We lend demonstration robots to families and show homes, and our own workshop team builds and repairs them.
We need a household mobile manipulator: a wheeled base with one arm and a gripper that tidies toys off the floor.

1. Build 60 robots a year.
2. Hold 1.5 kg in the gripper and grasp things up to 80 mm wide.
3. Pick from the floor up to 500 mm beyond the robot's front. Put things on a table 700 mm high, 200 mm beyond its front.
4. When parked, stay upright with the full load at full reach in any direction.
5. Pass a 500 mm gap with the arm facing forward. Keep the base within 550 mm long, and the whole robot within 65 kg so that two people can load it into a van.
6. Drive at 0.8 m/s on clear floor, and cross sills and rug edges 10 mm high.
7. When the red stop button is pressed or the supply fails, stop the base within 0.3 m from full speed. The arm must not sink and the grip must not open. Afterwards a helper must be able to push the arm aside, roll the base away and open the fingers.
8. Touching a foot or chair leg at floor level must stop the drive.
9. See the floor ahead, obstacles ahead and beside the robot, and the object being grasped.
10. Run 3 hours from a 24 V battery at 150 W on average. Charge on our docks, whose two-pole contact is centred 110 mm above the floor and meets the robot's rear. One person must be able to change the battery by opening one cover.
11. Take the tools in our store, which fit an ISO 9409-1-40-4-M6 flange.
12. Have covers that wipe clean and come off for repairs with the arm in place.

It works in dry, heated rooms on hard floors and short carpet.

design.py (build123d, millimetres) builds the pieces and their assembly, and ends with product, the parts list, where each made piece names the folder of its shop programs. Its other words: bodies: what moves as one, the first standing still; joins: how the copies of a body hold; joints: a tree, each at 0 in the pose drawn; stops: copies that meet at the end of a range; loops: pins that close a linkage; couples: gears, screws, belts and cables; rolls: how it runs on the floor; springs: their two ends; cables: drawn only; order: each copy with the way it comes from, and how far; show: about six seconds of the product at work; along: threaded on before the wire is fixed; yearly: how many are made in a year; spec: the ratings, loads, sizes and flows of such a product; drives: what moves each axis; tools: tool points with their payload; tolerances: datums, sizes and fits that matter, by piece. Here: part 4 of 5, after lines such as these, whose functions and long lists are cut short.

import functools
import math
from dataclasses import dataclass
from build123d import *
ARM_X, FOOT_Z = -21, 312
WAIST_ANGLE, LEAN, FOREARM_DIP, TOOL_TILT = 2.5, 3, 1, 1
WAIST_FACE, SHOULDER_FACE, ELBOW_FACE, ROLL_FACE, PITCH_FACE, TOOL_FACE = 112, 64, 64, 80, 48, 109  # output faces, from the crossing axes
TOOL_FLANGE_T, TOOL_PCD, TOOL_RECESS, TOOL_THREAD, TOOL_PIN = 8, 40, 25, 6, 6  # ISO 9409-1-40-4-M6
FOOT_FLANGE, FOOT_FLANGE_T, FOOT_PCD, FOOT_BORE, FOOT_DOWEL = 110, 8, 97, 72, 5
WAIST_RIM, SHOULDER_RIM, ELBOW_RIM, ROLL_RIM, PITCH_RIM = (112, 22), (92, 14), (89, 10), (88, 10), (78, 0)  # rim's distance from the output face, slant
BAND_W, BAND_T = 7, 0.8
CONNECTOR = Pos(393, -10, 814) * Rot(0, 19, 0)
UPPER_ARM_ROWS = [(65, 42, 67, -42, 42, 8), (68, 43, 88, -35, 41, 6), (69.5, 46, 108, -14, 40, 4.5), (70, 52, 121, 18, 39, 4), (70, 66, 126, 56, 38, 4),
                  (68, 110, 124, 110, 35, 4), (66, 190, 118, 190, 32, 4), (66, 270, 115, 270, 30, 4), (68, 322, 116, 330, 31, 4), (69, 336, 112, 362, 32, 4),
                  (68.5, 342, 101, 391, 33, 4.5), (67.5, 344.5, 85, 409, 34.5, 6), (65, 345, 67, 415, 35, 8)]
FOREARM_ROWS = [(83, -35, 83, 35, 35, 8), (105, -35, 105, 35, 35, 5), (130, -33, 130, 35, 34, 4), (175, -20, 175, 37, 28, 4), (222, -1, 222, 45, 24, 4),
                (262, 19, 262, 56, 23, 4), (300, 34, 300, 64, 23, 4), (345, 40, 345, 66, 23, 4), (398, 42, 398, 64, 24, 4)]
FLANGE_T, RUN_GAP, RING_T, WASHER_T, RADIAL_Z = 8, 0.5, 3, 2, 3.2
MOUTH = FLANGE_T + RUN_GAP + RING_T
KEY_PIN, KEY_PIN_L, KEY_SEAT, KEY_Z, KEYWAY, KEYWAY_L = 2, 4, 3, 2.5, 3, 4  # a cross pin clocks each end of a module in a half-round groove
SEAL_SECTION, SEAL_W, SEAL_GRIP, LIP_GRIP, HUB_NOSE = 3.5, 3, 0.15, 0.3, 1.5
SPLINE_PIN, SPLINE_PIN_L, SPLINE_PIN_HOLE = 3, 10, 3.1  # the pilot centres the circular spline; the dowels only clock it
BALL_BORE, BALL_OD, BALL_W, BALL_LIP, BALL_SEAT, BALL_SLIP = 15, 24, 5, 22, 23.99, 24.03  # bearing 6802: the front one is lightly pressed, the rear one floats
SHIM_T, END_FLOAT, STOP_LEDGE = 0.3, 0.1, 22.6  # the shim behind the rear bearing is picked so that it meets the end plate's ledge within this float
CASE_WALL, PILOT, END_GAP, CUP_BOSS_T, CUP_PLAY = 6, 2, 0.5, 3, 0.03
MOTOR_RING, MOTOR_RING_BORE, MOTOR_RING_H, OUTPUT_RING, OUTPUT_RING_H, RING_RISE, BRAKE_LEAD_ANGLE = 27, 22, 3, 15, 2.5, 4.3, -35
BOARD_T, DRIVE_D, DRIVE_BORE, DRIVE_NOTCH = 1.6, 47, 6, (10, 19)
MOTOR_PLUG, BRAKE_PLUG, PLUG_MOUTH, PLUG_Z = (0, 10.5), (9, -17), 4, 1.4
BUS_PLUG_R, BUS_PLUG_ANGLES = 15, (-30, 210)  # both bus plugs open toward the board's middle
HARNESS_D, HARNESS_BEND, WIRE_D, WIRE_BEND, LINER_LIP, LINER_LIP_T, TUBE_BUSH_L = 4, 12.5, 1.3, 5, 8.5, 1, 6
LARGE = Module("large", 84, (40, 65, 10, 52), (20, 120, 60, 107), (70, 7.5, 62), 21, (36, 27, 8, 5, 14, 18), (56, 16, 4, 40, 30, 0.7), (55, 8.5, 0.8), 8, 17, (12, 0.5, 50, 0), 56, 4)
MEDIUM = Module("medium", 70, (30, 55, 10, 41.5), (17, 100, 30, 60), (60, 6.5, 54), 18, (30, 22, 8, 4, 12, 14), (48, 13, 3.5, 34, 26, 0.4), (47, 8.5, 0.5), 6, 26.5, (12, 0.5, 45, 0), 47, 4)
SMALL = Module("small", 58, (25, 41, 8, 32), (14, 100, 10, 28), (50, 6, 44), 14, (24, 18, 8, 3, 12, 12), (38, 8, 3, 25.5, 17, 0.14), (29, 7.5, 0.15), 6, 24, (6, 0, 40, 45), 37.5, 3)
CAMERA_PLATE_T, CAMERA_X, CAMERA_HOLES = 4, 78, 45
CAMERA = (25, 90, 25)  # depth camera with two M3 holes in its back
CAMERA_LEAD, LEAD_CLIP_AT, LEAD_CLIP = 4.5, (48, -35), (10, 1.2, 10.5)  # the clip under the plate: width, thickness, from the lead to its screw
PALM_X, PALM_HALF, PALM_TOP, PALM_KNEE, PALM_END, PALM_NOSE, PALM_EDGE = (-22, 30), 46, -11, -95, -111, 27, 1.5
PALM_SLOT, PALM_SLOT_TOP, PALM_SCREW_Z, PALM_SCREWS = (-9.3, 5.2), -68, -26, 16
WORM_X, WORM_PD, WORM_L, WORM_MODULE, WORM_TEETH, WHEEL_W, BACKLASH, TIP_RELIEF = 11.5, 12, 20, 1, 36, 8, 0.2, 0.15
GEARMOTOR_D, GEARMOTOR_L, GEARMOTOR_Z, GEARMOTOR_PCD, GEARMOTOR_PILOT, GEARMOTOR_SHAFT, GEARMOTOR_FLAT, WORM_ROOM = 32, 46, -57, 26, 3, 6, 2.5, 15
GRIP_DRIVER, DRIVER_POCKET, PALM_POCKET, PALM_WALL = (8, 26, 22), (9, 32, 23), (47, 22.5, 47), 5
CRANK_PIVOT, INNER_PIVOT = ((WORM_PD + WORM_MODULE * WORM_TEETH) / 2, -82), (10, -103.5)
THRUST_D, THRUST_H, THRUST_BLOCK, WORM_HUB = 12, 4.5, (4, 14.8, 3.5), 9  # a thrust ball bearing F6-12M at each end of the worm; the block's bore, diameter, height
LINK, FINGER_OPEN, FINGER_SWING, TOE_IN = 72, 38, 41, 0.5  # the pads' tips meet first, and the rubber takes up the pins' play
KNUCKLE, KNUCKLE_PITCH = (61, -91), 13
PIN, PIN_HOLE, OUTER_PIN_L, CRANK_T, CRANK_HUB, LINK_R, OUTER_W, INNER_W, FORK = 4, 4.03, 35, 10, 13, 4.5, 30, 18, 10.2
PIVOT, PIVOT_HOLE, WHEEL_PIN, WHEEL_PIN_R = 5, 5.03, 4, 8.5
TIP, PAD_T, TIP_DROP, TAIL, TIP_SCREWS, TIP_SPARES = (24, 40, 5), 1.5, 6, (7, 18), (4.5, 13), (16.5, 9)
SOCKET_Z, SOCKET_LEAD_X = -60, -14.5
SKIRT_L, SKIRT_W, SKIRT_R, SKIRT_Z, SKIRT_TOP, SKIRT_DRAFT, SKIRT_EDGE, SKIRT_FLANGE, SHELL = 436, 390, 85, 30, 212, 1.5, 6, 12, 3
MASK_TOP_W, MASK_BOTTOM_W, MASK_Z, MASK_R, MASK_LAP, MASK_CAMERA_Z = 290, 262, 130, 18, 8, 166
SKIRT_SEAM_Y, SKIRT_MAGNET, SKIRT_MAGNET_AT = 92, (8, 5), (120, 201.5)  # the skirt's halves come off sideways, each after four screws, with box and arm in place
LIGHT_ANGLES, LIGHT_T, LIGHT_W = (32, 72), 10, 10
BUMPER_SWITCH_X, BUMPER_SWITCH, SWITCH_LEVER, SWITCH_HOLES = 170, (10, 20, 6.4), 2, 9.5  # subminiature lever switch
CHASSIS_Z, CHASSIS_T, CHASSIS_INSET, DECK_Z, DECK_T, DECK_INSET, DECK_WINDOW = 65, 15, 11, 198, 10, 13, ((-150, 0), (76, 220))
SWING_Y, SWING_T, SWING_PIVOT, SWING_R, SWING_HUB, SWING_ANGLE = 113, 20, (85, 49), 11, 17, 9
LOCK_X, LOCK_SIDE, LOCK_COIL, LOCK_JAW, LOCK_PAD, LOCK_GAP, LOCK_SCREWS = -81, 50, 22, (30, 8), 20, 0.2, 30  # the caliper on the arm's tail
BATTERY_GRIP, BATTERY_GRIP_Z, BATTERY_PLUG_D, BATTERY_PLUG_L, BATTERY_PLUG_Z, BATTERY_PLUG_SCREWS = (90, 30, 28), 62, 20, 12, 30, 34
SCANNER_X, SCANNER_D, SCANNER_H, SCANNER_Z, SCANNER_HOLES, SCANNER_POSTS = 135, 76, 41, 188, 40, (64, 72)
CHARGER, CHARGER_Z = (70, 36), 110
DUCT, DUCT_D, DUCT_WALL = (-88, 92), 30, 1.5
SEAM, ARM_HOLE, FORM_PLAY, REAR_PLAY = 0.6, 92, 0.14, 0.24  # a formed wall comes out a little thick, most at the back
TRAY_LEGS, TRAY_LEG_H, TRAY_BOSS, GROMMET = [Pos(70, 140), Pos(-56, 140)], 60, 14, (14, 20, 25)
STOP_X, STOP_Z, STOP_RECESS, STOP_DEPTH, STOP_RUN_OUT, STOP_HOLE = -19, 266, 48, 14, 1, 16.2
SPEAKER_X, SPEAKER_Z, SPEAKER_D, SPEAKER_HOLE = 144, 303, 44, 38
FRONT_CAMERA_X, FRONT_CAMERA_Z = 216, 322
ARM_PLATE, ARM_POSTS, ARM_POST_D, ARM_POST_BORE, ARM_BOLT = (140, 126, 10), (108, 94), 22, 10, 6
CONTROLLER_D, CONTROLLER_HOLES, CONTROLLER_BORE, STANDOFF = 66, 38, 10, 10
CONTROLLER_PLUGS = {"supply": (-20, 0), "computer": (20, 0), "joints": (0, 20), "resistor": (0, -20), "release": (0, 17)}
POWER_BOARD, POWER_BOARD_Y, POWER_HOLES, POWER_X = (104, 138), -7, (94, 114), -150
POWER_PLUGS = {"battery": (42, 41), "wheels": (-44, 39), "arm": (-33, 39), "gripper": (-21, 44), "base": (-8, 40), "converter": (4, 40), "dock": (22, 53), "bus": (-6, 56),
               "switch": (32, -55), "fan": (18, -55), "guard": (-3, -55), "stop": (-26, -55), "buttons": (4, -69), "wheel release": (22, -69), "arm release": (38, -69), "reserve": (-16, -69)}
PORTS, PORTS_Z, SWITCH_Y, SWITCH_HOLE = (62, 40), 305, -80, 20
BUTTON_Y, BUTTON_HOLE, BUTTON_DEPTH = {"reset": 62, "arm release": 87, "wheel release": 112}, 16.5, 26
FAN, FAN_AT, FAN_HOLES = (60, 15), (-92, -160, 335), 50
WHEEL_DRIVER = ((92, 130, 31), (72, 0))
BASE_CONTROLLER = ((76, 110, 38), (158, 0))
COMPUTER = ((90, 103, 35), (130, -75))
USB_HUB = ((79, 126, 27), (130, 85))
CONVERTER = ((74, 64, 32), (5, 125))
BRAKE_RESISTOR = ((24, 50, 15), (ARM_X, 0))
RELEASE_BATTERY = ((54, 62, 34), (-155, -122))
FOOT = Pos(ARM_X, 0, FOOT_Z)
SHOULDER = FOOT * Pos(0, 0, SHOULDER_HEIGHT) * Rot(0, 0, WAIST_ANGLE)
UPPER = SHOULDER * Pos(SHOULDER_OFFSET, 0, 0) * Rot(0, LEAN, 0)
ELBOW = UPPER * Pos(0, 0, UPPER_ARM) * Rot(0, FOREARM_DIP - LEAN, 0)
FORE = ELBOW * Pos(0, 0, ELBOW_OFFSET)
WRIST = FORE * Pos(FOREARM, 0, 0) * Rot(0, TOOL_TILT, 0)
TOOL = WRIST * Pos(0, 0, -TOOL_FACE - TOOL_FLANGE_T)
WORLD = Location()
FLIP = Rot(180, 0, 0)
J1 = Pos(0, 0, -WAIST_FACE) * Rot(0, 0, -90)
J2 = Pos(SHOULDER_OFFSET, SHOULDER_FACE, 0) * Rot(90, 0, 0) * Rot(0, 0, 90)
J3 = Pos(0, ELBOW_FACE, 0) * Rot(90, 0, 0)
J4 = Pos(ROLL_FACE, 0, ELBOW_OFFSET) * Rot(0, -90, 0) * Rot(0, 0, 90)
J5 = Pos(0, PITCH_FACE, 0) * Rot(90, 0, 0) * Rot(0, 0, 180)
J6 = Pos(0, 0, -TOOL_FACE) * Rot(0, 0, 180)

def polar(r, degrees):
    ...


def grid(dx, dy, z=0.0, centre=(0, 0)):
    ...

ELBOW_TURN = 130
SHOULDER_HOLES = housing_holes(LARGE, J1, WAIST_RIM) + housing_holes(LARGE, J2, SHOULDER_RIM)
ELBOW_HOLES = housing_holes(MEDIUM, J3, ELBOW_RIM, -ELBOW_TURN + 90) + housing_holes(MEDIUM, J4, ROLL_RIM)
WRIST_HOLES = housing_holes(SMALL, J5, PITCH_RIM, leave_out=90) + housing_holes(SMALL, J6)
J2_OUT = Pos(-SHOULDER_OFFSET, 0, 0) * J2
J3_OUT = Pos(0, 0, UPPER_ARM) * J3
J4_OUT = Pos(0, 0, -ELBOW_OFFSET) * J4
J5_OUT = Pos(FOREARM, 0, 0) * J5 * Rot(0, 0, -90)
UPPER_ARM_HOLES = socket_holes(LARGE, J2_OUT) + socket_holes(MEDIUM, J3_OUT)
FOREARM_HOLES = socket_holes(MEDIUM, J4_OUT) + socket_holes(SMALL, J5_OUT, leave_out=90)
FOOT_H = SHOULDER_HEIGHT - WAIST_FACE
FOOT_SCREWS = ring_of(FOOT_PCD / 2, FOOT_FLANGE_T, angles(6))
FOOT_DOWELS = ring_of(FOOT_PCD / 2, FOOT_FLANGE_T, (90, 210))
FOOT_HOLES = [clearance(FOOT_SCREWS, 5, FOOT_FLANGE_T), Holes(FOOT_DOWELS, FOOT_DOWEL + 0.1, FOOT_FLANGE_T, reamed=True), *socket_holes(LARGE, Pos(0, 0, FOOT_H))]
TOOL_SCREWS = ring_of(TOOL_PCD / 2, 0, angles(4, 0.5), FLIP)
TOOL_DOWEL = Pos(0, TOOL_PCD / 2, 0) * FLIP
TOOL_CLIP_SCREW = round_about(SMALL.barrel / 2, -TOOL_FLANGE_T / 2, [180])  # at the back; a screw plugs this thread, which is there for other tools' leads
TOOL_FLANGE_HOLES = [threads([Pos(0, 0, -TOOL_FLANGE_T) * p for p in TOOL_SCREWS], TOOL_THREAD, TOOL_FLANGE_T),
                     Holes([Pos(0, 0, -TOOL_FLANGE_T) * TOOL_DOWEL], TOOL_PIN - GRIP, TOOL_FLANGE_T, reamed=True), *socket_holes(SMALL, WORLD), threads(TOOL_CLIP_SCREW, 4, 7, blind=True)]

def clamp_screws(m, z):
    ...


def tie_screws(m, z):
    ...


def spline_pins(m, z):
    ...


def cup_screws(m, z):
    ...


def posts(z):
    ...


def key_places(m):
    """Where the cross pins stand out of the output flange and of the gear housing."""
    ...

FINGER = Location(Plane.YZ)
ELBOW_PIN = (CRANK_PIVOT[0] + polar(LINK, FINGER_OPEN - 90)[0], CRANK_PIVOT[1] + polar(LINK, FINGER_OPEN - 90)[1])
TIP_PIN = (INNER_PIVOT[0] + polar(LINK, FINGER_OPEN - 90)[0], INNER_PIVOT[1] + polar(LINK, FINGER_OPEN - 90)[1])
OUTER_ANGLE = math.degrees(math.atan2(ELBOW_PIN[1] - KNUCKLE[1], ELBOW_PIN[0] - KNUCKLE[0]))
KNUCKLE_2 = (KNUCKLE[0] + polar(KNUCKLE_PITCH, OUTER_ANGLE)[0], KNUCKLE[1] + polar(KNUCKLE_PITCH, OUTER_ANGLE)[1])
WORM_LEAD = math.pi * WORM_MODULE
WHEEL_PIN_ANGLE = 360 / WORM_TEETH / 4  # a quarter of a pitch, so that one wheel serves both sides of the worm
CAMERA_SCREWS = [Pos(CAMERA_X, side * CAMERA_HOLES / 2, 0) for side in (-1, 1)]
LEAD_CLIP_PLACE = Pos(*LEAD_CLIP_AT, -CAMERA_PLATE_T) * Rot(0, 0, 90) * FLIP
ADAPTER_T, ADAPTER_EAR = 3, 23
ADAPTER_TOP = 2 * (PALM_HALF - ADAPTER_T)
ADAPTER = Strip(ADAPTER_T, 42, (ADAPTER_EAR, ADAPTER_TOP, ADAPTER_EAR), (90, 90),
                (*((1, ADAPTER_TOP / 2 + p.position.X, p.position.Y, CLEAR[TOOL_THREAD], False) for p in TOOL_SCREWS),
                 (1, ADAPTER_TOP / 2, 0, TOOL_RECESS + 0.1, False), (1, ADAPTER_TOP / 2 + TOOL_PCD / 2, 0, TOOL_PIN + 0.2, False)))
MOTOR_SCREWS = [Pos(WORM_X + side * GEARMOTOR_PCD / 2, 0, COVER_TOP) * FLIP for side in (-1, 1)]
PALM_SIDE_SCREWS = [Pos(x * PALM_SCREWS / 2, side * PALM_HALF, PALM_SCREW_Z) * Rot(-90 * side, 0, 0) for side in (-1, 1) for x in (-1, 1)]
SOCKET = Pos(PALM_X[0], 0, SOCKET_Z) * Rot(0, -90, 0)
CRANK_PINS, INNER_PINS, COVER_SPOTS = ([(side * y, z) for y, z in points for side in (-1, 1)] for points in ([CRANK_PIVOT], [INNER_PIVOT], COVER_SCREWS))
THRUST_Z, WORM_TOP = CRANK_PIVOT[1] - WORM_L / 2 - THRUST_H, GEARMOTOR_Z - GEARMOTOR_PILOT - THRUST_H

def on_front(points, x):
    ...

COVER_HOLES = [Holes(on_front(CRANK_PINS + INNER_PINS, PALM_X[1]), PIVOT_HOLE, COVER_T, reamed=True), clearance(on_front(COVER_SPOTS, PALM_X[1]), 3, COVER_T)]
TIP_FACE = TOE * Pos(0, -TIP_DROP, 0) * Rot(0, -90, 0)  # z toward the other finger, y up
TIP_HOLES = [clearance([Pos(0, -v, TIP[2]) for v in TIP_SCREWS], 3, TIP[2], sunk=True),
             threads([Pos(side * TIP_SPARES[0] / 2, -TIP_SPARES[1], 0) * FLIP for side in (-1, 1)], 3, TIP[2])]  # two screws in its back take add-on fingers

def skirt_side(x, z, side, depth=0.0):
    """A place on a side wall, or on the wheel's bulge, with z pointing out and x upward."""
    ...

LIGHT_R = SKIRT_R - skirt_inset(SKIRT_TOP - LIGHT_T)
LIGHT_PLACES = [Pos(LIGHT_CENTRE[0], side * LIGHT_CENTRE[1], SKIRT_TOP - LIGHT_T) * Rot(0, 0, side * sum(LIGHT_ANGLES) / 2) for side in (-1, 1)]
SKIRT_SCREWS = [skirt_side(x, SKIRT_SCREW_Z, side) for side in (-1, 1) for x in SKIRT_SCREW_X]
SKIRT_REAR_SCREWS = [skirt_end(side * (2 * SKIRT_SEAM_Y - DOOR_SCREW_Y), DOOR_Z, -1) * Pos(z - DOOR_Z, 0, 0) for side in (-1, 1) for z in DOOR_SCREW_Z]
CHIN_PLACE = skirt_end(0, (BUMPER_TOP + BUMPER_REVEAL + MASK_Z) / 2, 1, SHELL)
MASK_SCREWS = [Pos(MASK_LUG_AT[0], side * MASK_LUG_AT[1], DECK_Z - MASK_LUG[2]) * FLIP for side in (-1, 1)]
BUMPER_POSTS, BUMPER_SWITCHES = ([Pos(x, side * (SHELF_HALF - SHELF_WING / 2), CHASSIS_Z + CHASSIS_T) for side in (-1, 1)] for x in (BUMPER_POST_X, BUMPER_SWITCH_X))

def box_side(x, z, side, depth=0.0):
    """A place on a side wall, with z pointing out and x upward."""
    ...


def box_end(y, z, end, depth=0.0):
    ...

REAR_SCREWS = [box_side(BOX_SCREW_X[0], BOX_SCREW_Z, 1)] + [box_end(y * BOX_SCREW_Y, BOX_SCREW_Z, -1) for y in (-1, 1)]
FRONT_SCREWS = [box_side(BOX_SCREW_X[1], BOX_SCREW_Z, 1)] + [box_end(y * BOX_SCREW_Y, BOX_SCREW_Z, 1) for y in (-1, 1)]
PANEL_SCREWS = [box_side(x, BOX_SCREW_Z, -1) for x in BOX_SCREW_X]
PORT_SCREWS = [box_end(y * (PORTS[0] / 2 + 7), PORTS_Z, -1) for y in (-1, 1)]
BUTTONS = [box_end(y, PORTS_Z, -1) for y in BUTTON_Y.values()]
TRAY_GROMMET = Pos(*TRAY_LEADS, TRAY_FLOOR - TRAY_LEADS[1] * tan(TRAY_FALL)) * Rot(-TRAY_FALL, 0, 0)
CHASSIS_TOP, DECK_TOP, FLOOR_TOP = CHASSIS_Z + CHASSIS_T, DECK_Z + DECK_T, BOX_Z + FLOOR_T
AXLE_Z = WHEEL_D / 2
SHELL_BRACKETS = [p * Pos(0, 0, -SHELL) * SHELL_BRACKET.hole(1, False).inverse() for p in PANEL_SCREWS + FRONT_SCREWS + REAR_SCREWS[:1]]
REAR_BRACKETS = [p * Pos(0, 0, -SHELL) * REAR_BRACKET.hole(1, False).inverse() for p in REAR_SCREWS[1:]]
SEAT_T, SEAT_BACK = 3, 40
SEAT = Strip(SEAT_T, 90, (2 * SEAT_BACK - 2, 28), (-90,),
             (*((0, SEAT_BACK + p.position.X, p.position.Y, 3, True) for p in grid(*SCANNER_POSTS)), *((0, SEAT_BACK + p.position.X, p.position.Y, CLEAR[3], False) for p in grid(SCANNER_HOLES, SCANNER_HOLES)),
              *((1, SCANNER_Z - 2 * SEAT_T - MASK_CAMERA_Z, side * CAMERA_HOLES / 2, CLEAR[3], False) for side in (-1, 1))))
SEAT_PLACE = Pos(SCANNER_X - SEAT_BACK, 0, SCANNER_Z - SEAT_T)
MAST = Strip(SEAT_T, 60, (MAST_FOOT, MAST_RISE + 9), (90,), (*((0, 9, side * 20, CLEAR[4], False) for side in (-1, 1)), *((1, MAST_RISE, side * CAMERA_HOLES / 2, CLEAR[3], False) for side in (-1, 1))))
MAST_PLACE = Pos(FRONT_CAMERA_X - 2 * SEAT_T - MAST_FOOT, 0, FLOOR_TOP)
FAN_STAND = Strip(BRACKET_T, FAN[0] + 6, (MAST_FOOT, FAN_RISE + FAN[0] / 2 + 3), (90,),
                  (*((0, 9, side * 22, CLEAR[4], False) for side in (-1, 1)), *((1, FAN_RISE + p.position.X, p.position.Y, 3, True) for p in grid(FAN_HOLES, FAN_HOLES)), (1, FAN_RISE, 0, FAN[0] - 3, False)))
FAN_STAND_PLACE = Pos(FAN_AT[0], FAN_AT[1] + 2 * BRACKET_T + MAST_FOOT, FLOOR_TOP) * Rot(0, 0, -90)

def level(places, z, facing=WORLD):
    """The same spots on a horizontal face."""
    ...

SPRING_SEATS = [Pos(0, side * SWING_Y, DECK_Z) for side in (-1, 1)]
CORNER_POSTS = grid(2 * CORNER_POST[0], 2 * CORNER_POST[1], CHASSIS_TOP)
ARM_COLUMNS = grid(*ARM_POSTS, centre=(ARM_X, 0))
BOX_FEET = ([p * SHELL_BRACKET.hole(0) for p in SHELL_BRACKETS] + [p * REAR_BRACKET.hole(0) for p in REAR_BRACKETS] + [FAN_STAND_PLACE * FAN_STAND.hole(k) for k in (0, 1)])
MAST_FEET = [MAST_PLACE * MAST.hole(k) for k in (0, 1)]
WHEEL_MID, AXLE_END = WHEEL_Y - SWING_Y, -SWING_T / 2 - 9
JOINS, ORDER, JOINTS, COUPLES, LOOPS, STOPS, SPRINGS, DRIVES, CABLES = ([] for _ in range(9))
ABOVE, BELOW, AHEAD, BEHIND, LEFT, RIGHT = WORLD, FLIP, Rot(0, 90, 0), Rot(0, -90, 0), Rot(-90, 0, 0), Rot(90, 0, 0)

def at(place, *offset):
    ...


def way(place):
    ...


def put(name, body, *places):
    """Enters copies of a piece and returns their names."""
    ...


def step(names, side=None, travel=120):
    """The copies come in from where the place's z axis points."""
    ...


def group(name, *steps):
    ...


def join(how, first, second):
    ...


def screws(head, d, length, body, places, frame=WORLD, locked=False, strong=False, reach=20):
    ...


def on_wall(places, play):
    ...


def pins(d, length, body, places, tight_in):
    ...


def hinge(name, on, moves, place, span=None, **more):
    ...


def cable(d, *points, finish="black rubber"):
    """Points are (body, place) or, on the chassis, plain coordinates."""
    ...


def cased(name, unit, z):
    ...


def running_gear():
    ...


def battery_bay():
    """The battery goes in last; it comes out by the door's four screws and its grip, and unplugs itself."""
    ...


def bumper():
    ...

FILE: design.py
def skirts():
    """Each half has two screws at its foot and two at the back; a magnet draws its upper front corner toward the steel deck."""
    steps = []
    for name, side, outward in (("Right skirt", -1, RIGHT), ("Left skirt", 1, LEFT)):
        seat = skirt_side(*SKIRT_MAGNET_AT, side, SHELL) * FLIP
        half, magnet = put(name, "chassis", WORLD), put("Skirt magnet", "chassis", seat)
        guide, strip = put("Light guide", "chassis", LIGHT_PLACES[side > 0]), put("Light strip", "chassis", LIGHT_PLACES[side > 0])
        join("glue", half, guide + magnet)
        join("glue", guide, strip)
        steps.append(step(group(name.lower(), step(half), step(magnet, seat, 10), step(guide, ABOVE, 20), step(strip, ABOVE, 20)), outward, 130))
    return [*steps, *screws("Button", 3, 8, "chassis", on_wall(SKIRT_SCREWS + SKIRT_REAR_SCREWS, FORM_PLAY))]


def sensor_deck():
    seat = group("scanner seat", step(put("Scanner seat", "chassis", SEAT_PLACE)), step(put("Laser scanner", "chassis", Pos(SCANNER_X, 0, SCANNER_Z)), ABOVE, 20),
                 *screws("Button", 3, 8, "chassis", [SEAT.hole(k, False) for k in range(4, 8)], SEAT_PLACE),
                 step(put("Depth camera", "chassis", SEAT_PLACE * SEAT.start(1) * Pos(SEAT.holes[8][1], 0, SEAT_T)), AHEAD, 20), *screws("Button", 3, 6, "chassis", [SEAT.hole(k, False) for k in (8, 9)], SEAT_PLACE),
                 step(put("Scanner spacer", "chassis", *grid(*SCANNER_POSTS, SCANNER_Z, (SCANNER_X, 0))), ABOVE, 50))
    deck, duct = put("Deck", "chassis", WORLD), put("Cable duct", "chassis", Pos(*DUCT, DECK_Z))
    mask, chin = put("Front mask", "chassis", WORLD), put("Skirt chin", "chassis", CHIN_PLACE)
    join("glue", deck, duct)
    join("glue", mask, chin)
    unit = group("deck", step(deck), step(seat, BELOW, 40), *screws("Button", 3, 25, "chassis", grid(*SCANNER_POSTS, DECK_TOP, (SCANNER_X, 0)), locked=True), step(duct, ABOVE, 20),
                 step(put("Spring seat", "chassis", *SPRING_SEATS), BELOW, 15), *screws("Button", 5, 20, "chassis", level(SPRING_SEATS, DECK_TOP), locked=True),
                 step(group("mask", step(mask), step(chin, AHEAD, 10)), AHEAD, 50), *screws("Button", 4, 12, "chassis", MASK_SCREWS))
    return [step(unit, ABOVE), *screws("Button", 6, 20, "chassis", level(CORNER_POSTS, DECK_TOP), locked=True)]


# ---- Control box


def board_on_spacers(name, frame, holes):
    return [step(put("Board spacer", "chassis", *(frame * p for p in grid(*holes))), ABOVE, 20), step(put(name, "chassis", frame * Pos(0, 0, STANDOFF)), ABOVE, 40),
            *screws("Cap", 3, 16, "chassis", grid(*holes, STANDOFF + BOARD_T), frame)]


def box_inside():
    fan_seat = FAN_STAND_PLACE * FAN_STAND.hole(6, False)
    blower = group("fan", step(put("Fan stand", "chassis", FAN_STAND_PLACE)), step(put("Fan", "chassis", fan_seat), fan_seat, 20), *screws("Cap", 3, 18, "chassis", grid(FAN_HOLES, FAN_HOLES, FAN[1]), fan_seat))
    floor = group("box floor", step(put("Box floor", "chassis", WORLD)),
                  step(put("Shell bracket", "chassis", *SHELL_BRACKETS) + put("Rear bracket", "chassis", *REAR_BRACKETS) + put("Camera mast", "chassis", MAST_PLACE), ABOVE), step(blower, ABOVE),
                  *screws("Cap", 4, 8, "chassis", BOX_FEET + MAST_FEET, locked=True), step(put("Depth camera", "chassis", Pos(FRONT_CAMERA_X, 0, FRONT_CAMERA_Z) * AHEAD), AHEAD, 20),
                  *screws("Button", 3, 6, "chassis", [MAST.hole(k) for k in (2, 3)], MAST_PLACE),
                  *cased("Computer", COMPUTER, FLOOR_TOP), *cased("USB hub", USB_HUB, FLOOR_TOP), *cased("Converter", CONVERTER, FLOOR_TOP), *cased("Brake resistor", BRAKE_RESISTOR, FLOOR_TOP), *cased("Release battery", RELEASE_BATTERY, FLOOR_TOP),
                  *board_on_spacers("Power board", Pos(POWER_X, 0, FLOOR_TOP), POWER_HOLES), step(put("Tray standoff", "chassis", *level(TRAY_LEGS, FLOOR_TOP)), ABOVE, 20))
    plate = put("Arm plate", "chassis", FOOT)
    top = group("arm plate", step(plate), step(pins(FOOT_DOWEL, 16, "chassis", [FOOT * p for p in level(FOOT_DOWELS, -8)], plate), ABOVE, 20),
                *board_on_spacers("Arm controller", FOOT, (CONTROLLER_HOLES, CONTROLLER_HOLES)))
    return [step(put("Box spacer", "chassis", *level(ARM_COLUMNS, DECK_TOP)), ABOVE, 20), step(floor, ABOVE, 40), step(put("Arm post", "chassis", *level(ARM_COLUMNS, FLOOR_TOP)), ABOVE),
            step(top, ABOVE), *screws("Cap", ARM_BOLT, 110, "chassis", level(ARM_COLUMNS, FOOT_Z), locked=True)]


def box_covers():
    rear, front, panel = (put(name, "chassis", WORLD) for name in ("Rear shell", "Front shell", "Vent panel"))
    switch_seat, speaker_seat, stop_seat = box_end(SWITCH_Y, PORTS_Z, -1), box_side(SPEAKER_X, SPEAKER_Z, -1, -FORM_PLAY), box_side(STOP_X, STOP_Z, -1, STOP_DEPTH)
    switch, speaker = put("Main switch", "chassis", switch_seat), put("Loudspeaker", "chassis", speaker_seat)
    join("snap", switch, rear)
    join("glue", speaker, front)
    rear = group("rear shell", step(rear), step(switch, switch_seat, 25), step(put("Service ports", "chassis", box_end(0, PORTS_Z, -1, SHELL)), switch_seat * FLIP, 30), *screws("Button", 3, 8, "chassis", on_wall(PORT_SCREWS, REAR_PLAY)),
                 *(step(put("Push button body", "chassis", p) + put("Push button cap", "chassis", p), p, 30) for p in on_wall(BUTTONS, REAR_PLAY)),
                 step(put("Push button nut", "chassis", *(p * FLIP for p in on_wall(BUTTONS, -SHELL))), switch_seat * FLIP, 30))
    front = group("front shell", step(front), step(speaker, speaker_seat, 25))
    panel = group("vent panel", step(panel), step(put("Stop button body", "chassis", stop_seat) + put("Stop button head", "chassis", stop_seat), stop_seat, 40),
                  step(put("Stop button nut", "chassis", stop_seat * Pos(0, 0, -2) * FLIP), stop_seat * FLIP, 40))
    return [step(rear, BEHIND, 220), step(front, AHEAD, 280), step(panel, RIGHT, 60), *screws("Button", 3, 8, "chassis", on_wall(REAR_SCREWS[1:], REAR_PLAY) + on_wall(REAR_SCREWS[:1] + FRONT_SCREWS, FORM_PLAY) + PANEL_SCREWS)]


# ---- Arm


def joint_module(name, m, frame, case, output, span, speed, case_moves, socket):
    """Builds one hollow joint on the bench; its housing holds the case, the next link the output."""
    fast, back, front = f"{name} rotor", frame, frame * FLIP
    sized = lambda piece, body: put(f"{m.name.capitalize()} {piece}", body, socket if body == output else frame)
    common = lambda piece, body, z: put(piece, body, frame * Pos(0, 0, z))
    shaft, magnets, motor_case, windings, end_plate = sized("rotor shaft", fast), sized("motor rotor", fast), sized("motor case", case), sized("motor stator", case), sized("end plate", case)
    balls = [common("Ball bearing outer ring", case, z) + common("Ball bearing inner ring", fast, z) for z in (m.case_z + CASE_WALL - BALL_W, m.rear_ball_z)]
    generator, cup, disc, fast_ring = sized("wave generator", fast), sized("flexspline", output), sized("brake disc", fast), common("Motor encoder ring", fast, m.post_z)
    ring, flange, tube, slow_ring = sized("clamp ring", case), sized("output flange", output), sized("cable tube", output), common("Output encoder ring", output, m.post_z)
    seal, tube_seal = common(f"{m.name.capitalize()} lip seal", case, MOUTH - SEAL_W), put("Tube seal", fast, frame * Pos(0, 0, m.spline_z - HUB_NOSE + SEAL_W) * FLIP)
    housing, grommet = sized("gear housing", case), put("Lead sleeve" if m is SMALL else "Wide lead sleeve", case, frame * Pos(0, m.lead_r, m.plate_z))
    hub, board, liner, bush = common("Encoder hub", fast, m.post_z), common("Drive board", case, m.board_z), common("Board grommet", case, m.board_z), common("Tube bush", output, 0)
    join("glue", shaft, magnets + hub + generator + disc)
    join("glue", hub, fast_ring)
    join("glue", board, liner)
    join("glue", motor_case, windings)
    join("glue", tube, flange + slow_ring + bush)
    join("glue", end_plate, grommet)
    join("press", shaft, balls[0][1:] + balls[1][1:])
    join("press", motor_case, balls[0][:1])
    join("press", ring, seal)
    join("press", generator, tube_seal)

    def keyed(piece, body, place):
        return group(f"{name} {piece[0]}", step(piece), step(pins(KEY_PIN, KEY_PIN_L, body, [place * Pos(0, 0, -KEY_SEAT)], piece), place, 10))

    motor = group(f"{name} motor", step(motor_case), step(balls[0], back, 50), step(windings, back, 40), step(group(fast, step(shaft), step(magnets, back, 50), step(balls[1], back, 30)), back, 50),
                  step(common("Bearing shim", case, m.rear_ball_z + BALL_W), back, 30), step(common("Wave washer", case, m.rear_ball_z + BALL_W + SHIM_T), back, 30),
                  step(group(f"{name} end plate", step(end_plate), step(grommet, back, 10)), back, 25), step(generator, front, 15), step(tube_seal, front, 10))
    unit = group(name, step(keyed(housing, case, frame * key_places(m)[1][0])), step(sized("roller bearing outer ring", case) + sized("roller bearing inner ring", output), front, 15),
                 step(group(f"{name} clamp ring", step(ring), step(seal, front, 10)), front, 10), *screws("Countersunk", 2.5, 8, case, clamp_screws(m, MOUTH - RING_T), frame, locked=True),
                 step(keyed(flange, output, socket * key_places(m)[0][0]), front, 25), step(sized("cup washer", output), back, 30), step(cup, back, 30),
                 # Degreased and tightened in full, the cup's screws hold 1.4 times the peak torque by friction, or more
                 *screws("Cap", *m.boss[3:5], output, cup_screws(m, m.cup_z + CUP_BOSS_T), socket, locked=True, strong=True), step(sized("circular spline", case), back, 20),
                 # At 3.9 kN each the tie screws hold twice the peak torque by friction, and two dowels keep the spline's place
                 step(pins(SPLINE_PIN, SPLINE_PIN_L, case, [frame * p for p in spline_pins(m, m.spline_z - SPLINE_PIN_L / 2)], housing), back, 20), step(motor, back, 20),
                 *screws("Cap", 3, m.tie[2], case, tie_screws(m, m.brake_z), frame, locked=True, strong=True), step(sized("brake coil", case) + disc, back, 20),
                 step(group(f"{name} encoder hub", step(hub), step(fast_ring, back, 10)), back, 15), step(tube, front, 100), step(slow_ring, back, 10), step(bush, front, 15),
                 step(put("Drive board spacer", case, *(frame * p for p in posts(m.post_z))), back, 10), step(group(f"{name} board", step(board), step(liner, back, 10)), back, 10),
                 *screws("Cap", 2.5, 20, case, posts(m.board_z + BOARD_T), frame, locked=True))
    axis = frame * Pos(0, 0, MOUTH + m.roller[2] / 2) * (WORLD if output == "chassis" else FLIP)
    hinge(name, *((output, case) if case_moves else (case, output)), axis, span)
    hinge(fast, case, fast, axis)
    COUPLES.append({"follows": fast, "drive": name, "ratio": m.gear[1] * (1 if case_moves else -1), "between": generator + cup, "unit": True})
    DRIVES.append({"joint": name, "by": windings + magnets, "rated": m.gear[2], "peak": m.gear[3], "speed": speed, "brake": True})
    cable(m.lead, (case, at(frame, 0, m.lead_r, m.plate_z - END_GAP)), (case, at(frame, 0, m.lead_r, m.post_z - 3)), (case, at(frame, 2.4, DRIVE_D / 2 - 2, m.board_z)),
          *((case, at(frame, MOTOR_PLUG[0], MOTOR_PLUG[1] + out, m.board_z + BOARD_T + m.lead / 2)) for out in (PLUG_MOUTH + 2, 0)), finish="red silicone")
    rim = m.brake[0] / 2
    cable(1.6, *((case, at(frame, *polar(r, BRAKE_LEAD_ANGLE), z)) for r, z in ((rim, m.post_z - 2.5), (rim + 2, m.post_z - 0.5), (max(rim, 19), m.post_z + 2.5))),
          *((case, at(frame, BRAKE_PLUG[0] + out, BRAKE_PLUG[1], m.board_z - PLUG_Z)) for out in (PLUG_MOUTH + 1.5, 0)))
    return unit


def radial(body, frame, holes):
    return screws("Countersunk", 3, 8, body, holes.places, frame, locked=True)


def snap_cap(name, body, housing, frame, rim, turn=0):
    cap = put(name, body, frame * Rot(0, 0, turn) * Pos(0, 0, rim[0]))
    join("snap", cap, housing)
    return step(cap, frame, 25)


def span(low, high, pose):
    # The arm's own travel; the base and the outside cables allow less
    return [low - pose, high - pose]


def arm():
    j1, j2, j3, j4, j5, j6 = SHOULDER * J1, SHOULDER * J2, ELBOW * J3, ELBOW * J4, WRIST * J5, WRIST * J6
    shoulder, elbow, wrist = put("Shoulder housing", "shoulder", SHOULDER), put("Elbow housing", "elbow", ELBOW), put("Wrist housing", "wrist", WRIST)
    upper_arm, forearm, band = put("Upper arm", "upper arm", UPPER), put("Forearm", "forearm", FORE), put("Wrist band", "wrist", j6 * Pos(0, 0, SMALL.radial_z - BAND_W / 2))
    tray, ring = put("Tray", "chassis", WORLD), put("Grommet", "chassis", TRAY_GROMMET)
    join("clamp", band, wrist)  # stretched over the barrel, and drawn as it then sits
    join("snap", ring, tray)
    return [step(put("Foot", "chassis", FOOT), ABOVE, 40), *screws("Cap", 5, 16, "chassis", FOOT_SCREWS, FOOT, locked=True),
            step(joint_module("waist", LARGE, j1, "shoulder", "chassis", span(-178, 178, WAIST_ANGLE), 180, True, FOOT * Pos(0, 0, FOOT_H)), j1, 20), *radial("chassis", FOOT, FOOT_HOLES[2]),
            step(group("tray", step(tray), step(ring, TRAY_GROMMET, 15)), LEFT, 200), *screws("Cap", 4, 12, "chassis", level(TRAY_LEGS, FLOOR_TOP + TRAY_LEG_H + 4)),
            step(shoulder, j1, 110), *radial("shoulder", SHOULDER, SHOULDER_HOLES[0]),
            step(joint_module("shoulder", LARGE, j2, "shoulder", "upper arm", span(-178, 178, LEAN), 180, False, UPPER * J2_OUT), j2 * FLIP, 110), *radial("shoulder", SHOULDER, SHOULDER_HOLES[2]),
            step(upper_arm, j2 * FLIP, 20), *radial("upper arm", UPPER, UPPER_ARM_HOLES[0]),
            step(joint_module("elbow", MEDIUM, j3, "elbow", "upper arm", span(-145, 178, 90 + FOREARM_DIP - LEAN), 225, True, UPPER * J3_OUT), j3, 20), *radial("upper arm", UPPER, UPPER_ARM_HOLES[1]),
            step(elbow, j3, 110), *radial("elbow", ELBOW, ELBOW_HOLES[0]),
            step(joint_module("forearm roll", MEDIUM, j4, "elbow", "forearm", span(-178, 178, 0), 225, False, FORE * J4_OUT), j4 * FLIP, 110), *radial("elbow", ELBOW, ELBOW_HOLES[2]),
            step(forearm, j4 * FLIP, 20), *radial("forearm", FORE, FOREARM_HOLES[0]),
            step(joint_module("wrist pitch", SMALL, j5, "wrist", "forearm", span(-178, 178, 90 + TOOL_TILT), 225, True, FORE * J5_OUT), j5, 20), *radial("forearm", FORE, FOREARM_HOLES[1]),
            step(wrist, j5, 90), *radial("wrist", WRIST, WRIST_HOLES[0]),
            step(joint_module("tool roll", SMALL, j6, "wrist", "hand", span(-360, 360, 0), 225, False, WRIST * Pos(0, 0, -TOOL_FACE)), j6 * FLIP, 90), *radial("wrist", WRIST, WRIST_HOLES[2]),
            step(band, j6 * FLIP, 40), step(put("Tool flange", "hand", TOOL * Pos(0, 0, TOOL_FLANGE_T)), j6 * FLIP, 20), *radial("hand", TOOL * Pos(0, 0, TOOL_FLANGE_T), TOOL_FLANGE_HOLES[2]),
            *screws("Cap", 4, 6, "hand", TOOL_CLIP_SCREW, TOOL * Pos(0, 0, TOOL_FLANGE_T), locked=True),
            snap_cap("Waist cap", "shoulder", shoulder, j1, WAIST_RIM), snap_cap("Shoulder cap", "shoulder", shoulder, j2, SHOULDER_RIM), snap_cap("Elbow cap", "elbow", elbow, j3, ELBOW_RIM, 90 - ELBOW_TURN),
            snap_cap("Roll cap", "elbow", elbow, j4, ROLL_RIM), snap_cap("Wrist cap", "wrist", wrist, j5, PITCH_RIM)]

# ---- Gripper


def finger(name, side):
    """Worm wheel, crank and outer link turn as one; carrier and inner link close the parallelogram."""
    flat, upright = TOOL * Rot(0, 0, 90 - 90 * side) * FINGER, TOOL * FINGER
    crank_body, jaw, stay = f"{name} crank", f"{name} jaw", f"{name} link"
    across = lambda points, length: [flat * Pos(*p, -length / 2) for p in points]
    crank, carrier = put("Finger crank", crank_body, flat), put("Finger carrier", jaw, flat)
    wheel = put("Worm wheel", crank_body, upright * Pos(side * CRANK_PIVOT[0], CRANK_PIVOT[1], WORM_X) * Rot(0, 0, -WHEEL_PIN_ANGLE))
    outer, inner = put("Finger outer link", crank_body, flat * Pos(*KNUCKLE) * Rot(0, 0, OUTER_ANGLE)), put("Finger inner link", stay, flat * Pos(*INNER_PIVOT) * Rot(0, 0, FINGER_OPEN - 90))
    tip, pad = put("Fingertip", jaw, flat * TIP_FACE), put("Finger pad", jaw, flat * TIP_FACE * Pos(0, 0, TIP[2]))
    join("glue", tip, pad)
    dowels = pins(WHEEL_PIN, 20, crank_body, [upright * Pos(side * CRANK_PIVOT[0] + way * WHEEL_PIN_R, CRANK_PIVOT[1], WORM_X + WHEEL_W / 2) * FLIP for way in (-1, 1)], wheel)
    spacers = put("Link spacer", "hand", *(upright * Pos(side * y, z, PALM_SLOT[0] + 0.15) for y, z in (CRANK_PIVOT, INNER_PIVOT)))
    closing = lambda point: flat * Pos(*point) * FLIP
    hinge(crank_body, "hand", crank_body, closing(CRANK_PIVOT))
    hinge(jaw, crank_body, jaw, closing(ELBOW_PIN))
    hinge(stay, "hand", stay, closing(INNER_PIVOT))
    LOOPS.append({"between": [jaw, stay], "at": at(closing(TIP_PIN)), "axis": way(closing(TIP_PIN))})
    COUPLES.append({"follows": crank_body, "drive": "gripper", "ratio": 1 / WORM_TEETH, "between": wheel + ["Worm-1"]})
    outward = flat * Rot(0, 0, OUTER_ANGLE) * AHEAD
    unit = group(f"{name} finger", step(crank), step(outer, outward, 40),
                 step(pins(PIN, OUTER_PIN_L, crank_body, across([KNUCKLE, KNUCKLE_2], OUTER_PIN_L), crank + outer), upright, 40), step(carrier, outward, 30),
                 step(pins(PIN, OUTER_PIN_L, crank_body, across([ELBOW_PIN], OUTER_PIN_L), outer), upright, 40), step(inner, flat * Rot(0, 0, FINGER_OPEN - 90) * BEHIND, 30),
                 step(pins(PIN, INNER_W, stay, across([TIP_PIN], INNER_W), inner), upright, 25), step(tip, flat * TIP_FACE, 10), *screws("Countersunk", 3, 10, jaw, TIP_HOLES[0].places, flat * TIP_FACE, locked=True),
                 *screws("Button", 3, 4, jaw, TIP_HOLES[1].places, flat * TIP_FACE, locked=True), step(pad, flat * TIP_FACE, 10), step(spacers, upright * FLIP, 10))
    return [step(unit, flat * AHEAD, 80), step(group(f"{name} worm wheel", step(wheel), step(dowels, upright, 25)), upright, 30)]


def gripper():
    down, motor_seat = TOOL * FLIP, TOOL * Pos(WORM_X, 0, GEARMOTOR_Z)
    body, case, shaft = put("Gripper body", "hand", TOOL), put("Gripper motor case", "hand", motor_seat), put("Gripper motor shaft", "worm", motor_seat)
    screw_gear = put("Worm", "worm", TOOL * Pos(WORM_X, 0, CRANK_PIVOT[1]))
    hinge("gripper", "hand", "worm", motor_seat * FLIP, [0, FINGER_SWING * WORM_TEETH])
    # Greased, the worm passes 40 %; the driver stops at 1.6 N m, which is 160 N a jaw and 480 MPa on the bronze flanks. The worm then holds without current
    DRIVES.append({"joint": "gripper", "by": case + shaft, "rated": 0.65, "peak": 2.1, "speed": 2100})
    driver = put("Gripper driver", "hand", TOOL * Pos(SOCKET_LEAD_X, 0, PALM_TOP - DRIVER_POCKET[2]))
    join("glue", driver, body)
    thrust = lambda place: put("Thrust bearing shaft washer", "worm", place) + put("Thrust bearing housing washer", "hand", place)
    seat, front = TOOL * Pos(WORM_X, 0, THRUST_Z), TOOL * FINGER
    dowels = pins(PIVOT, 50, "hand", [TOOL * p * FLIP for p in on_front(CRANK_PINS + INNER_PINS, PALM_X[1] - 1)], body)
    # The throated wheels go in first; the worm is then screwed down between them
    unit = group("gripper", step(body), step(put("Thrust block", "hand", seat), TOOL, 100), step(thrust(seat), TOOL, 100), *finger("right", -1), *finger("left", 1), step(dowels, front, 60),
                 {**step(screw_gear, TOOL, 90), "lead": WORM_LEAD, "at": at(seat)}, step(thrust(motor_seat * Pos(0, 0, -GEARMOTOR_PILOT) * FLIP), TOOL, 60), step(case + shaft, TOOL, 100),
                 *screws("Cap", 3, 8, "hand", MOTOR_SCREWS, TOOL, locked=True, reach=60), step(put("Adjusting screw, thread lock", "hand", seat * Pos(0, 0, -THRUST_BLOCK[2])), down, 15),
                 step(put("Gear cover", "hand", TOOL), front, 20), *screws("Button", 3, 16, "hand", COVER_HOLES[1].places, TOOL),
                 step(put("Gripper socket", "hand", TOOL * SOCKET), TOOL * SOCKET, 15), step(driver, TOOL, 30))
    adapter = TOOL * Pos(0, 0, -CAMERA_PLATE_T) * Rot(0, 0, 90) * FLIP * Pos(-ADAPTER_TOP / 2, 0, 0) * ADAPTER.start(1).inverse()
    eye = group("wrist camera", step(put("Camera plate", "hand", TOOL)), step(put("Depth camera", "hand", TOOL * Pos(CAMERA_X, 0, -CAMERA_PLATE_T) * FLIP), down, 10), *screws("Button", 3, 8, "hand", CAMERA_SCREWS, TOOL),
                step(put("Lead clip", "hand", TOOL * LEAD_CLIP_PLACE), down, 10), *screws("Button", 4, 6, "hand", [Pos(LEAD_CLIP[2], 0, 2 * LEAD_CLIP[1])], TOOL * LEAD_CLIP_PLACE, locked=True))
    return [step(pins(TOOL_PIN, 14, "hand", [TOOL * Pos(0, 0, TOOL_FLANGE_T - 1) * TOOL_DOWEL], ["Tool flange-1"]), down, 15), step(put("Pilot ring", "hand", TOOL), down, 10), step(eye, down, 10),
            step(put("Gripper adapter", "hand", adapter), down, 10), *screws("Button", TOOL_THREAD, 14, "hand", TOOL_SCREWS, TOOL * Pos(0, 0, -CAMERA_PLATE_T - ADAPTER_T), locked=True), step(unit, down, 40),
            *screws("Countersunk", 3, 8, "hand", [p * Pos(0, 0, ADAPTER_T) for p in PALM_SIDE_SCREWS], TOOL, locked=True),
            step(put("Gripper plug", "hand", TOOL * SOCKET) + put("Gripper plug nut", "hand", TOOL * SOCKET), TOOL * SOCKET, 15)]


def cable_fittings():
    bands = [put("Upper arm tie", "upper arm", UPPER), put("Forearm tie", "forearm", FORE), put("Forearm strap", "forearm", FORE)]
    join("tie", bands[0], ["Upper arm-1"])
    join("tie", bands[1] + bands[2], ["Forearm-1"])
    hinge("connector", "forearm", "connector", CONNECTOR, [-30, 30], slack=True)  # it hangs free on its cable and swings every way
    return [*({"put": names, "in_place": "tied"} for names in bands), step(put("Inline connector", "connector", CONNECTOR) + put("Inline connector nut", "connector", CONNECTOR), RIGHT, 30)]


for stage in (running_gear, bumper, sensor_deck, box_inside, arm, box_covers, gripper, cable_fittings, skirts, battery_bay):
    steps = stage()
    ORDER.extend(steps)

# Supply. Battery 24 V (29.4 when full), 40 A -> power board, with a 30 A fuse and a main relay that the main switch holds. Its rails:
#   motor rail 24 V, 25 A, behind two stop relays in series. Each coil is fed through its own contact of the stop button and its own channel of the base
#     controller. A third, small relay precharges the rail across the second; its coil hangs on the second's button contact, and it opens again once that has closed.
#     On the reset button the controller closes first, precharge and second relay in turn, and reads each one's outlet before, so that a welded contact shows.
#     Without this rail the springs apply the brakes of all six joints, of both wheels and of both swing arms:
#     wheel driver (20 A fuse, 2 x 15 A peak) -> hub motors, their encoders and brakes, and on the same two brake outputs the suspension locks;
#     arm controller (10 A fuse; it plans moves under 200 W, and burns braking energy above 30.5 V in the brake resistor) -> supply and CAN through the
#       hollow joints, two AWG 20 wires and two contacts a pole -> six drive boards (9 A a phase, 14 at peak, on two contacts), each with its motor, brake
#       and two encoders; the harness gets its plugs once it is threaded through the tubes, and the controller stores the tool roll's turn;
#     gripper driver (4 A fuse) -> its motor and Hall sensors: the outside cable carries supply and the computer's second CAN port
#   release rail 24 V, 3 A, ahead of the stop relays, through two buttons that must be held; it reaches no bridge. When the battery fails, the release battery
#     feeds this rail through a 3 A fuse; diodes part the two, and the power board keeps the second one charged:
#     arm release -> arm controller -> the harness's seventh wire -> each drive board's controller and brake, which then lets its joint be pushed at up to 10 deg/s,
#       but not sink; wheel release -> the wheel driver's release input -> both hub brakes and locks. The fingers open with a hexagon key in the gripper's nose
#   logic rail 24 V, 5 A: fan; base controller, with its own 5 V and 12 V -> laser scanner, lower camera, light strips, reset button and both bumper switches,
#     which stop the wheels and leave only backing off; converter
#   12 V, 10 A from the converter: computer -> loudspeaker, service ports, USB hub -> upper camera, wrist camera
# The docking contacts charge the battery through a 10 A fuse and blocking diodes on the power board, so that they are dead off the dock.


def up_the_duct(dx, dy):
    return [(DUCT[0] + dx, DUCT[1] + dy, z) for z in (DECK_Z - 4, FLOOR_TOP + 4)]


def power_plug(name):
    """Up from a plug of the power board."""
    return [(POWER_X + POWER_PLUGS[name][0], POWER_PLUGS[name][1], FLOOR_TOP + STANDOFF + BOARD_T + rise) for rise in (0, 16)]


def controller_plug(name):
    """Out of a plug of the arm controller; they face its middle, and that of the joints is on top."""
    spot = Vector(CONTROLLER_PLUGS[name])
    return [at(FOOT, *list(spot - spot.normalized() * back)[:2], STANDOFF + (BOARD_T + PLUG_Z if name == "joints" else -2 * PLUG_Z)) for back in (0, PLUG_MOUTH + 2)]


def base_cables():
    driver_top, brain_top = (CHASSIS_TOP + unit[0][2] for unit in (WHEEL_DRIVER, BASE_CONTROLLER))
    cable(7, (8, 0, CHASSIS_TOP + BATTERY_PLUG_Z + 11), (9, 2, 138), (10, 22, 160), (9, 62, 164), (-10, 85, 164), (-45, 86, 162), (-72, 85, 166), *up_the_duct(1, -8), (-90, 76, 276), (-101, 52, 286), *power_plug("battery")[::-1],
          finish="red silicone")
    cable(6, *power_plug("wheels"), (-186, 50, 282), (-156, 82, 290), (-112, 100, 284), *up_the_duct(-5, 6)[::-1], (-88, 97, 166), (-60, 92, 148), (0, 87, 142), (45, 60, 132), (60, 45, driver_top), finish="red silicone")
    cable(4, *power_plug("base"), (-146, 56, 298), (-104, 100, 296), *up_the_duct(3, 8)[::-1], (-70, 95, 186), (60, 93, 188), (112, 84, 160), (145, 50, 135), (150, 40, brain_top))
    cable(4, *power_plug("guard"), (-148, -42, 288), (-122, 10, 300), (-94, 80, 296), *up_the_duct(2, 1.5)[::-1], (-72, 93, 176), (60, 92, 174), (110, 76, 146), (138, 46, 132), (142, 38, brain_top))
    cable(4, (85, -60, 252), (60, -20, 258), (54, 60, 260), (10, 76, 262), (-62, 84, 268), *up_the_duct(9, -1)[::-1], (-64, 86, 182), (60, 84, 181), (112, 66, 152), (130, 40, 132), (133, 30, brain_top))
    # Beside the battery the dock's lead hangs in a loop, so that the door can be laid down
    cable(4, (-209.3, 30, CHARGER_Z + 20), (-208, 30, 165), (-206, 36, 184), (-194, 54, 190), (-176, 84, 189), (-150, 100, 160), (-136, 110, 110), (-118, 104, 108), (-106, 94, 160), *up_the_duct(-8, -3),
          (-102, 82, 274), (-120, 62, 282), *power_plug("dock")[::-1], finish="red silicone")
    cable(3, (100, -45, driver_top), (106, -45, 127), (122, -45, 132), (132, -45, brain_top))
    for name, side in (("right swing arm", -1), ("left swing arm", 1)):
        # The hub's lead lies in a loop over the driver, 235 long, so that the wheel unit can be lowered and unplugged
        cable(6, (name, (0, side * (SWING_Y + AXLE_END), AXLE_Z)), (name, (3, side * 85, 89)), (9, side * 80, 104), (16, side * 68, 128), (26, side * 42, 146), (44, side * 16, 156), (70, side * 12, 160),
              (86, side * 32, 158), (88, side * 52, 142), (84, side * 56, 124), (82, side * 56, driver_top))
        cable(3, (LOCK_X + LOCK_SIDE / 2, side * 90, 118), (-30, side * 88, 122), (10, side * 86, 126), (30, side * 80, 116), (38, side * 65, 102))
        cable(2, at(BUMPER_SWITCHES[side > 0], SWITCH_LEVER + BUMPER_SWITCH[0] + 2.5, 0, 4.6), (185, side * 94, 94), (185, side * 80, 102), (185, side * 55, 102))
        cable(3, (175, side * 45, brain_top), (176, side * 70, 135), (172, side * 140, 180), at(LIGHT_PLACES[side > 0], LIGHT_R - LIGHT_W - 4, 0, -8), at(LIGHT_PLACES[side > 0], LIGHT_R - LIGHT_W - 1, 0, 0))
    cable(3, (SCANNER_X - SCANNER_D / 2, 0, 195), (86, 12, 194), (92, 52, 187), (114, 56, 182), (126, 50, 158), (140, 20, 134), (142, 10, brain_top))
    cable(4, (191, -CAMERA[1] / 2, MASK_CAMERA_Z), (188, -64, 158), (178, -54, 136), (170, -35, 130), (168, -28, brain_top))
    cable(3, *power_plug("wheel release"), (-118, -56, 284), (-102, 10, 306), (-97, 70, 304), (-84, 95, 278), *up_the_duct(8, 5)[::-1], (-72, 98, 168), (-20, 84, 152), (10, 78, 150), (32, 66, 146), (44, 50, 126), (46, 46, driver_top))


def box_cables():
    computer_top, hub_top, resistor_top = (FLOOR_TOP + unit[0][2] for unit in (COMPUTER, USB_HUB, BRAKE_RESISTOR))
    cable(3, at(box_end(SWITCH_Y, PORTS_Z, -1, 20)), (-160, -76, 302), (-126, -60, 288), *power_plug("switch")[::-1])
    cable(4, at(box_side(STOP_X, STOP_Z, -1, STOP_DEPTH + 32)), (-24, -128, 268), (-70, -98, 272), (-135, -80, 280), (-170, -60, 280), *power_plug("stop")[::-1])
    cable(3, (FAN_AT[0] - 28, FAN_AT[1] - 8, FAN_AT[2] - 30), (-134, -158, 294), (-136, -96, 292), (-134, -60, 284), *power_plug("fan")[::-1])
    cable(3, *power_plug("reserve"), (-165, -74, 277), (-163, -87, 283), (-161, -100, 277), (-160, -104, FLOOR_TOP + RELEASE_BATTERY[0][2]), finish="red silicone")
    cable(4, *power_plug("converter"), (-145, 54, 278), (-138, 96, 268), (-110, 120, 260), (-60, 122, 254), (-32, 122, 254))
    cable(4, (42, 110, 254), (60, 96, 262), (72, 20, 272), (78, -34, 262), (85, -40, 254))
    cable(4, (120, -24, 252), (120, 0, 252), (120, 22, 252))
    cable(4, (FRONT_CAMERA_X + 6, CAMERA[1] / 2, FRONT_CAMERA_Z), (206, 60, 316), (170, 70, 296), (152, 76, 280), (150, 78, hub_top))
    cable(3, at(box_side(SPEAKER_X, SPEAKER_Z, -1, 20)), (SPEAKER_X, -150, 298), (SPEAKER_X, -120, 286), (SPEAKER_X, -112, computer_top))
    cable(5, at(box_end(0, PORTS_Z, -1, SHELL + 24)), (-150, -10, 304), (-100, -76, 296), (40, -80, 280), (70, -85, 258), (85, -85, 254))
    cable(5, *power_plug("arm"), (-170, 26, 280), (-116, 4, 280), (-50, 0, 276), (ARM_X - 5, 0, 294), (ARM_X - 6, 0, FOOT_Z - 2), *controller_plug("supply")[::-1], finish="red silicone")
    cable(3, (85, -72, 254), (50, -34, 266), (0, -4, 278), (ARM_X + 6, 0, 296), (ARM_X + 6, 0, FOOT_Z - 1), *controller_plug("computer")[::-1])
    cable(3, (ARM_X, -22, resistor_top), (ARM_X, -18, 270), (ARM_X, -7, 294), (ARM_X, -6, FOOT_Z - 1), *controller_plug("resistor")[::-1], finish="red silicone")
    cable(3, *power_plug("arm release"), (-102, -60, 280), (-64, -14, 270), (-34, 7, 274), (ARM_X, 6, 292), (ARM_X, 5, FOOT_Z - 4), (ARM_X, 6.2, FOOT_Z + 2), *controller_plug("release")[::-1])
    for k, place in enumerate(BUTTONS):
        cable(2, *(at(place, 0, 0, -BUTTON_DEPTH - back) for back in (0, 6)), (-166 + 4 * k, place.position.Y - 16, 308), (-156 + 3 * k, -30, 316), (-148 + k, -64, 296), *power_plug("buttons")[::-1])
    cable(3, (85, -52, 262), (62, -14, 276), (20, 18, 286), (-90, 22, 292), (-144, 50, 288), *power_plug("bus")[::-1])  # CAN for the gripper


def harness():
    """Supply, CAN and brake release, from drive board to drive board: seven loose PTFE wires. Through the joints they run in a sleeve that bush and grommet grip,
    so that a joint twists only the straight length between these. Past a grommet the wires lie side by side, at rest, as the flat plugs take them."""
    def bus_plug(body, frame, m, k):
        return [(body, at(frame, *polar(BUS_PLUG_R - back, BUS_PLUG_ANGLES[k]), m.board_z + BOARD_T + PLUG_Z)) for back in (PLUG_MOUTH, 0)]

    def bend(body, frame, r, turns):
        """From the frame's origin along z, over toward x."""
        return [(body, at(frame, r - polar(r, a)[0], 0, polar(r, a)[1])) for a in turns]

    def hollow(frame, m, case, output):
        fan = frame * Rot(0, 0, BUS_PLUG_ANGLES[0]) * Pos(0, 0, m.board_z)
        cable(WIRE_D, *bend(case, fan, WIRE_BEND, (0, 30, 60, 90, 125)), *bus_plug(case, frame, m, 0))
        return [*across(output, frame, (0, 0, 1), (0, 0, TUBE_BUSH_L), (0, 0, m.board_z - 10)), (case, at(fan))]

    def along(body, frame, rows, plane):
        return [(body, at(frame, *plane.from_local_coords(Vector(r[0] + r[2], r[1] + r[3]) / 2))) for r in rows]

    def across(body, frame, *points):
        return [(body, at(frame, *p)) for p in points]

    j1, j2, j3, j4, j5, j6 = SHOULDER * J1, SHOULDER * J2, ELBOW * J3, ELBOW * J4, WRIST * J5, WRIST * J6
    onward = lambda body, frame, m, *more: [*bus_plug(body, frame, m, 1)[::-1], *across(body, frame * Pos(0, 0, m.board_z), (-6.5, -2.5, 3.8), (-4.5, 4, 5.2), (-3.8, 13, 5.6), *more)]
    mouth = lambda body, frame, turn, *turns: bend(body, frame * Rot(0, 0, turn) * Pos(0, 0, 1) * FLIP, HARNESS_BEND, turns)
    rise = FOOT * Pos(0, 0, STANDOFF + BOARD_T + HARNESS_D / 2 + HARNESS_BEND)
    cable(HARNESS_D, controller_plug("joints")[0], *mouth("chassis", rise, 90, 80, 55, 30, 0), *hollow(j1, LARGE, "shoulder", "chassis"))
    cable(WIRE_D, *onward("shoulder", j1, LARGE), *across("shoulder", SHOULDER, (32, -4, -10), (46, -17, -7), (57, -31, -2)), *onward("shoulder", j2, LARGE, (-3.5, 22, 5))[::-1])
    cable(HARNESS_D, *hollow(j2, LARGE, "shoulder", "upper arm")[::-1], *mouth("upper arm", UPPER * J2_OUT, 0, 25), *along("upper arm", UPPER, UPPER_ARM_ROWS[2:-3], Plane.YZ),
          *mouth("upper arm", UPPER * J3_OUT, -90, 25), *hollow(j3, MEDIUM, "elbow", "upper arm"))
    cable(WIRE_D, *onward("elbow", j3, MEDIUM, (-3.5, 22, 4.5), (-3.5, 26, 0)), *across("elbow", ELBOW, (-1, -14, 29), (-1, -6, 38), (-6, -4, 45)), *onward("elbow", j4, MEDIUM, (-3.5, 19, 4.6))[::-1])
    cable(HARNESS_D, *hollow(j4, MEDIUM, "elbow", "forearm")[::-1], *along("forearm", FORE, FOREARM_ROWS[1:-1], Plane.XY), *across("forearm", FORE, (372, 53, 0)),
          *mouth("forearm", FORE * J5_OUT, 90, 118, 90, 60, 30), *hollow(j5, SMALL, "wrist", "forearm"))
    cable(WIRE_D, *onward("wrist", j5, SMALL, (-3.5, 18, 4.8), (-3.2, 21.5, 1)), *across("wrist", WRIST, (3.2, -22, -23.4), (3.5, -16, -26.6)), *onward("wrist", j6, SMALL)[::-1])
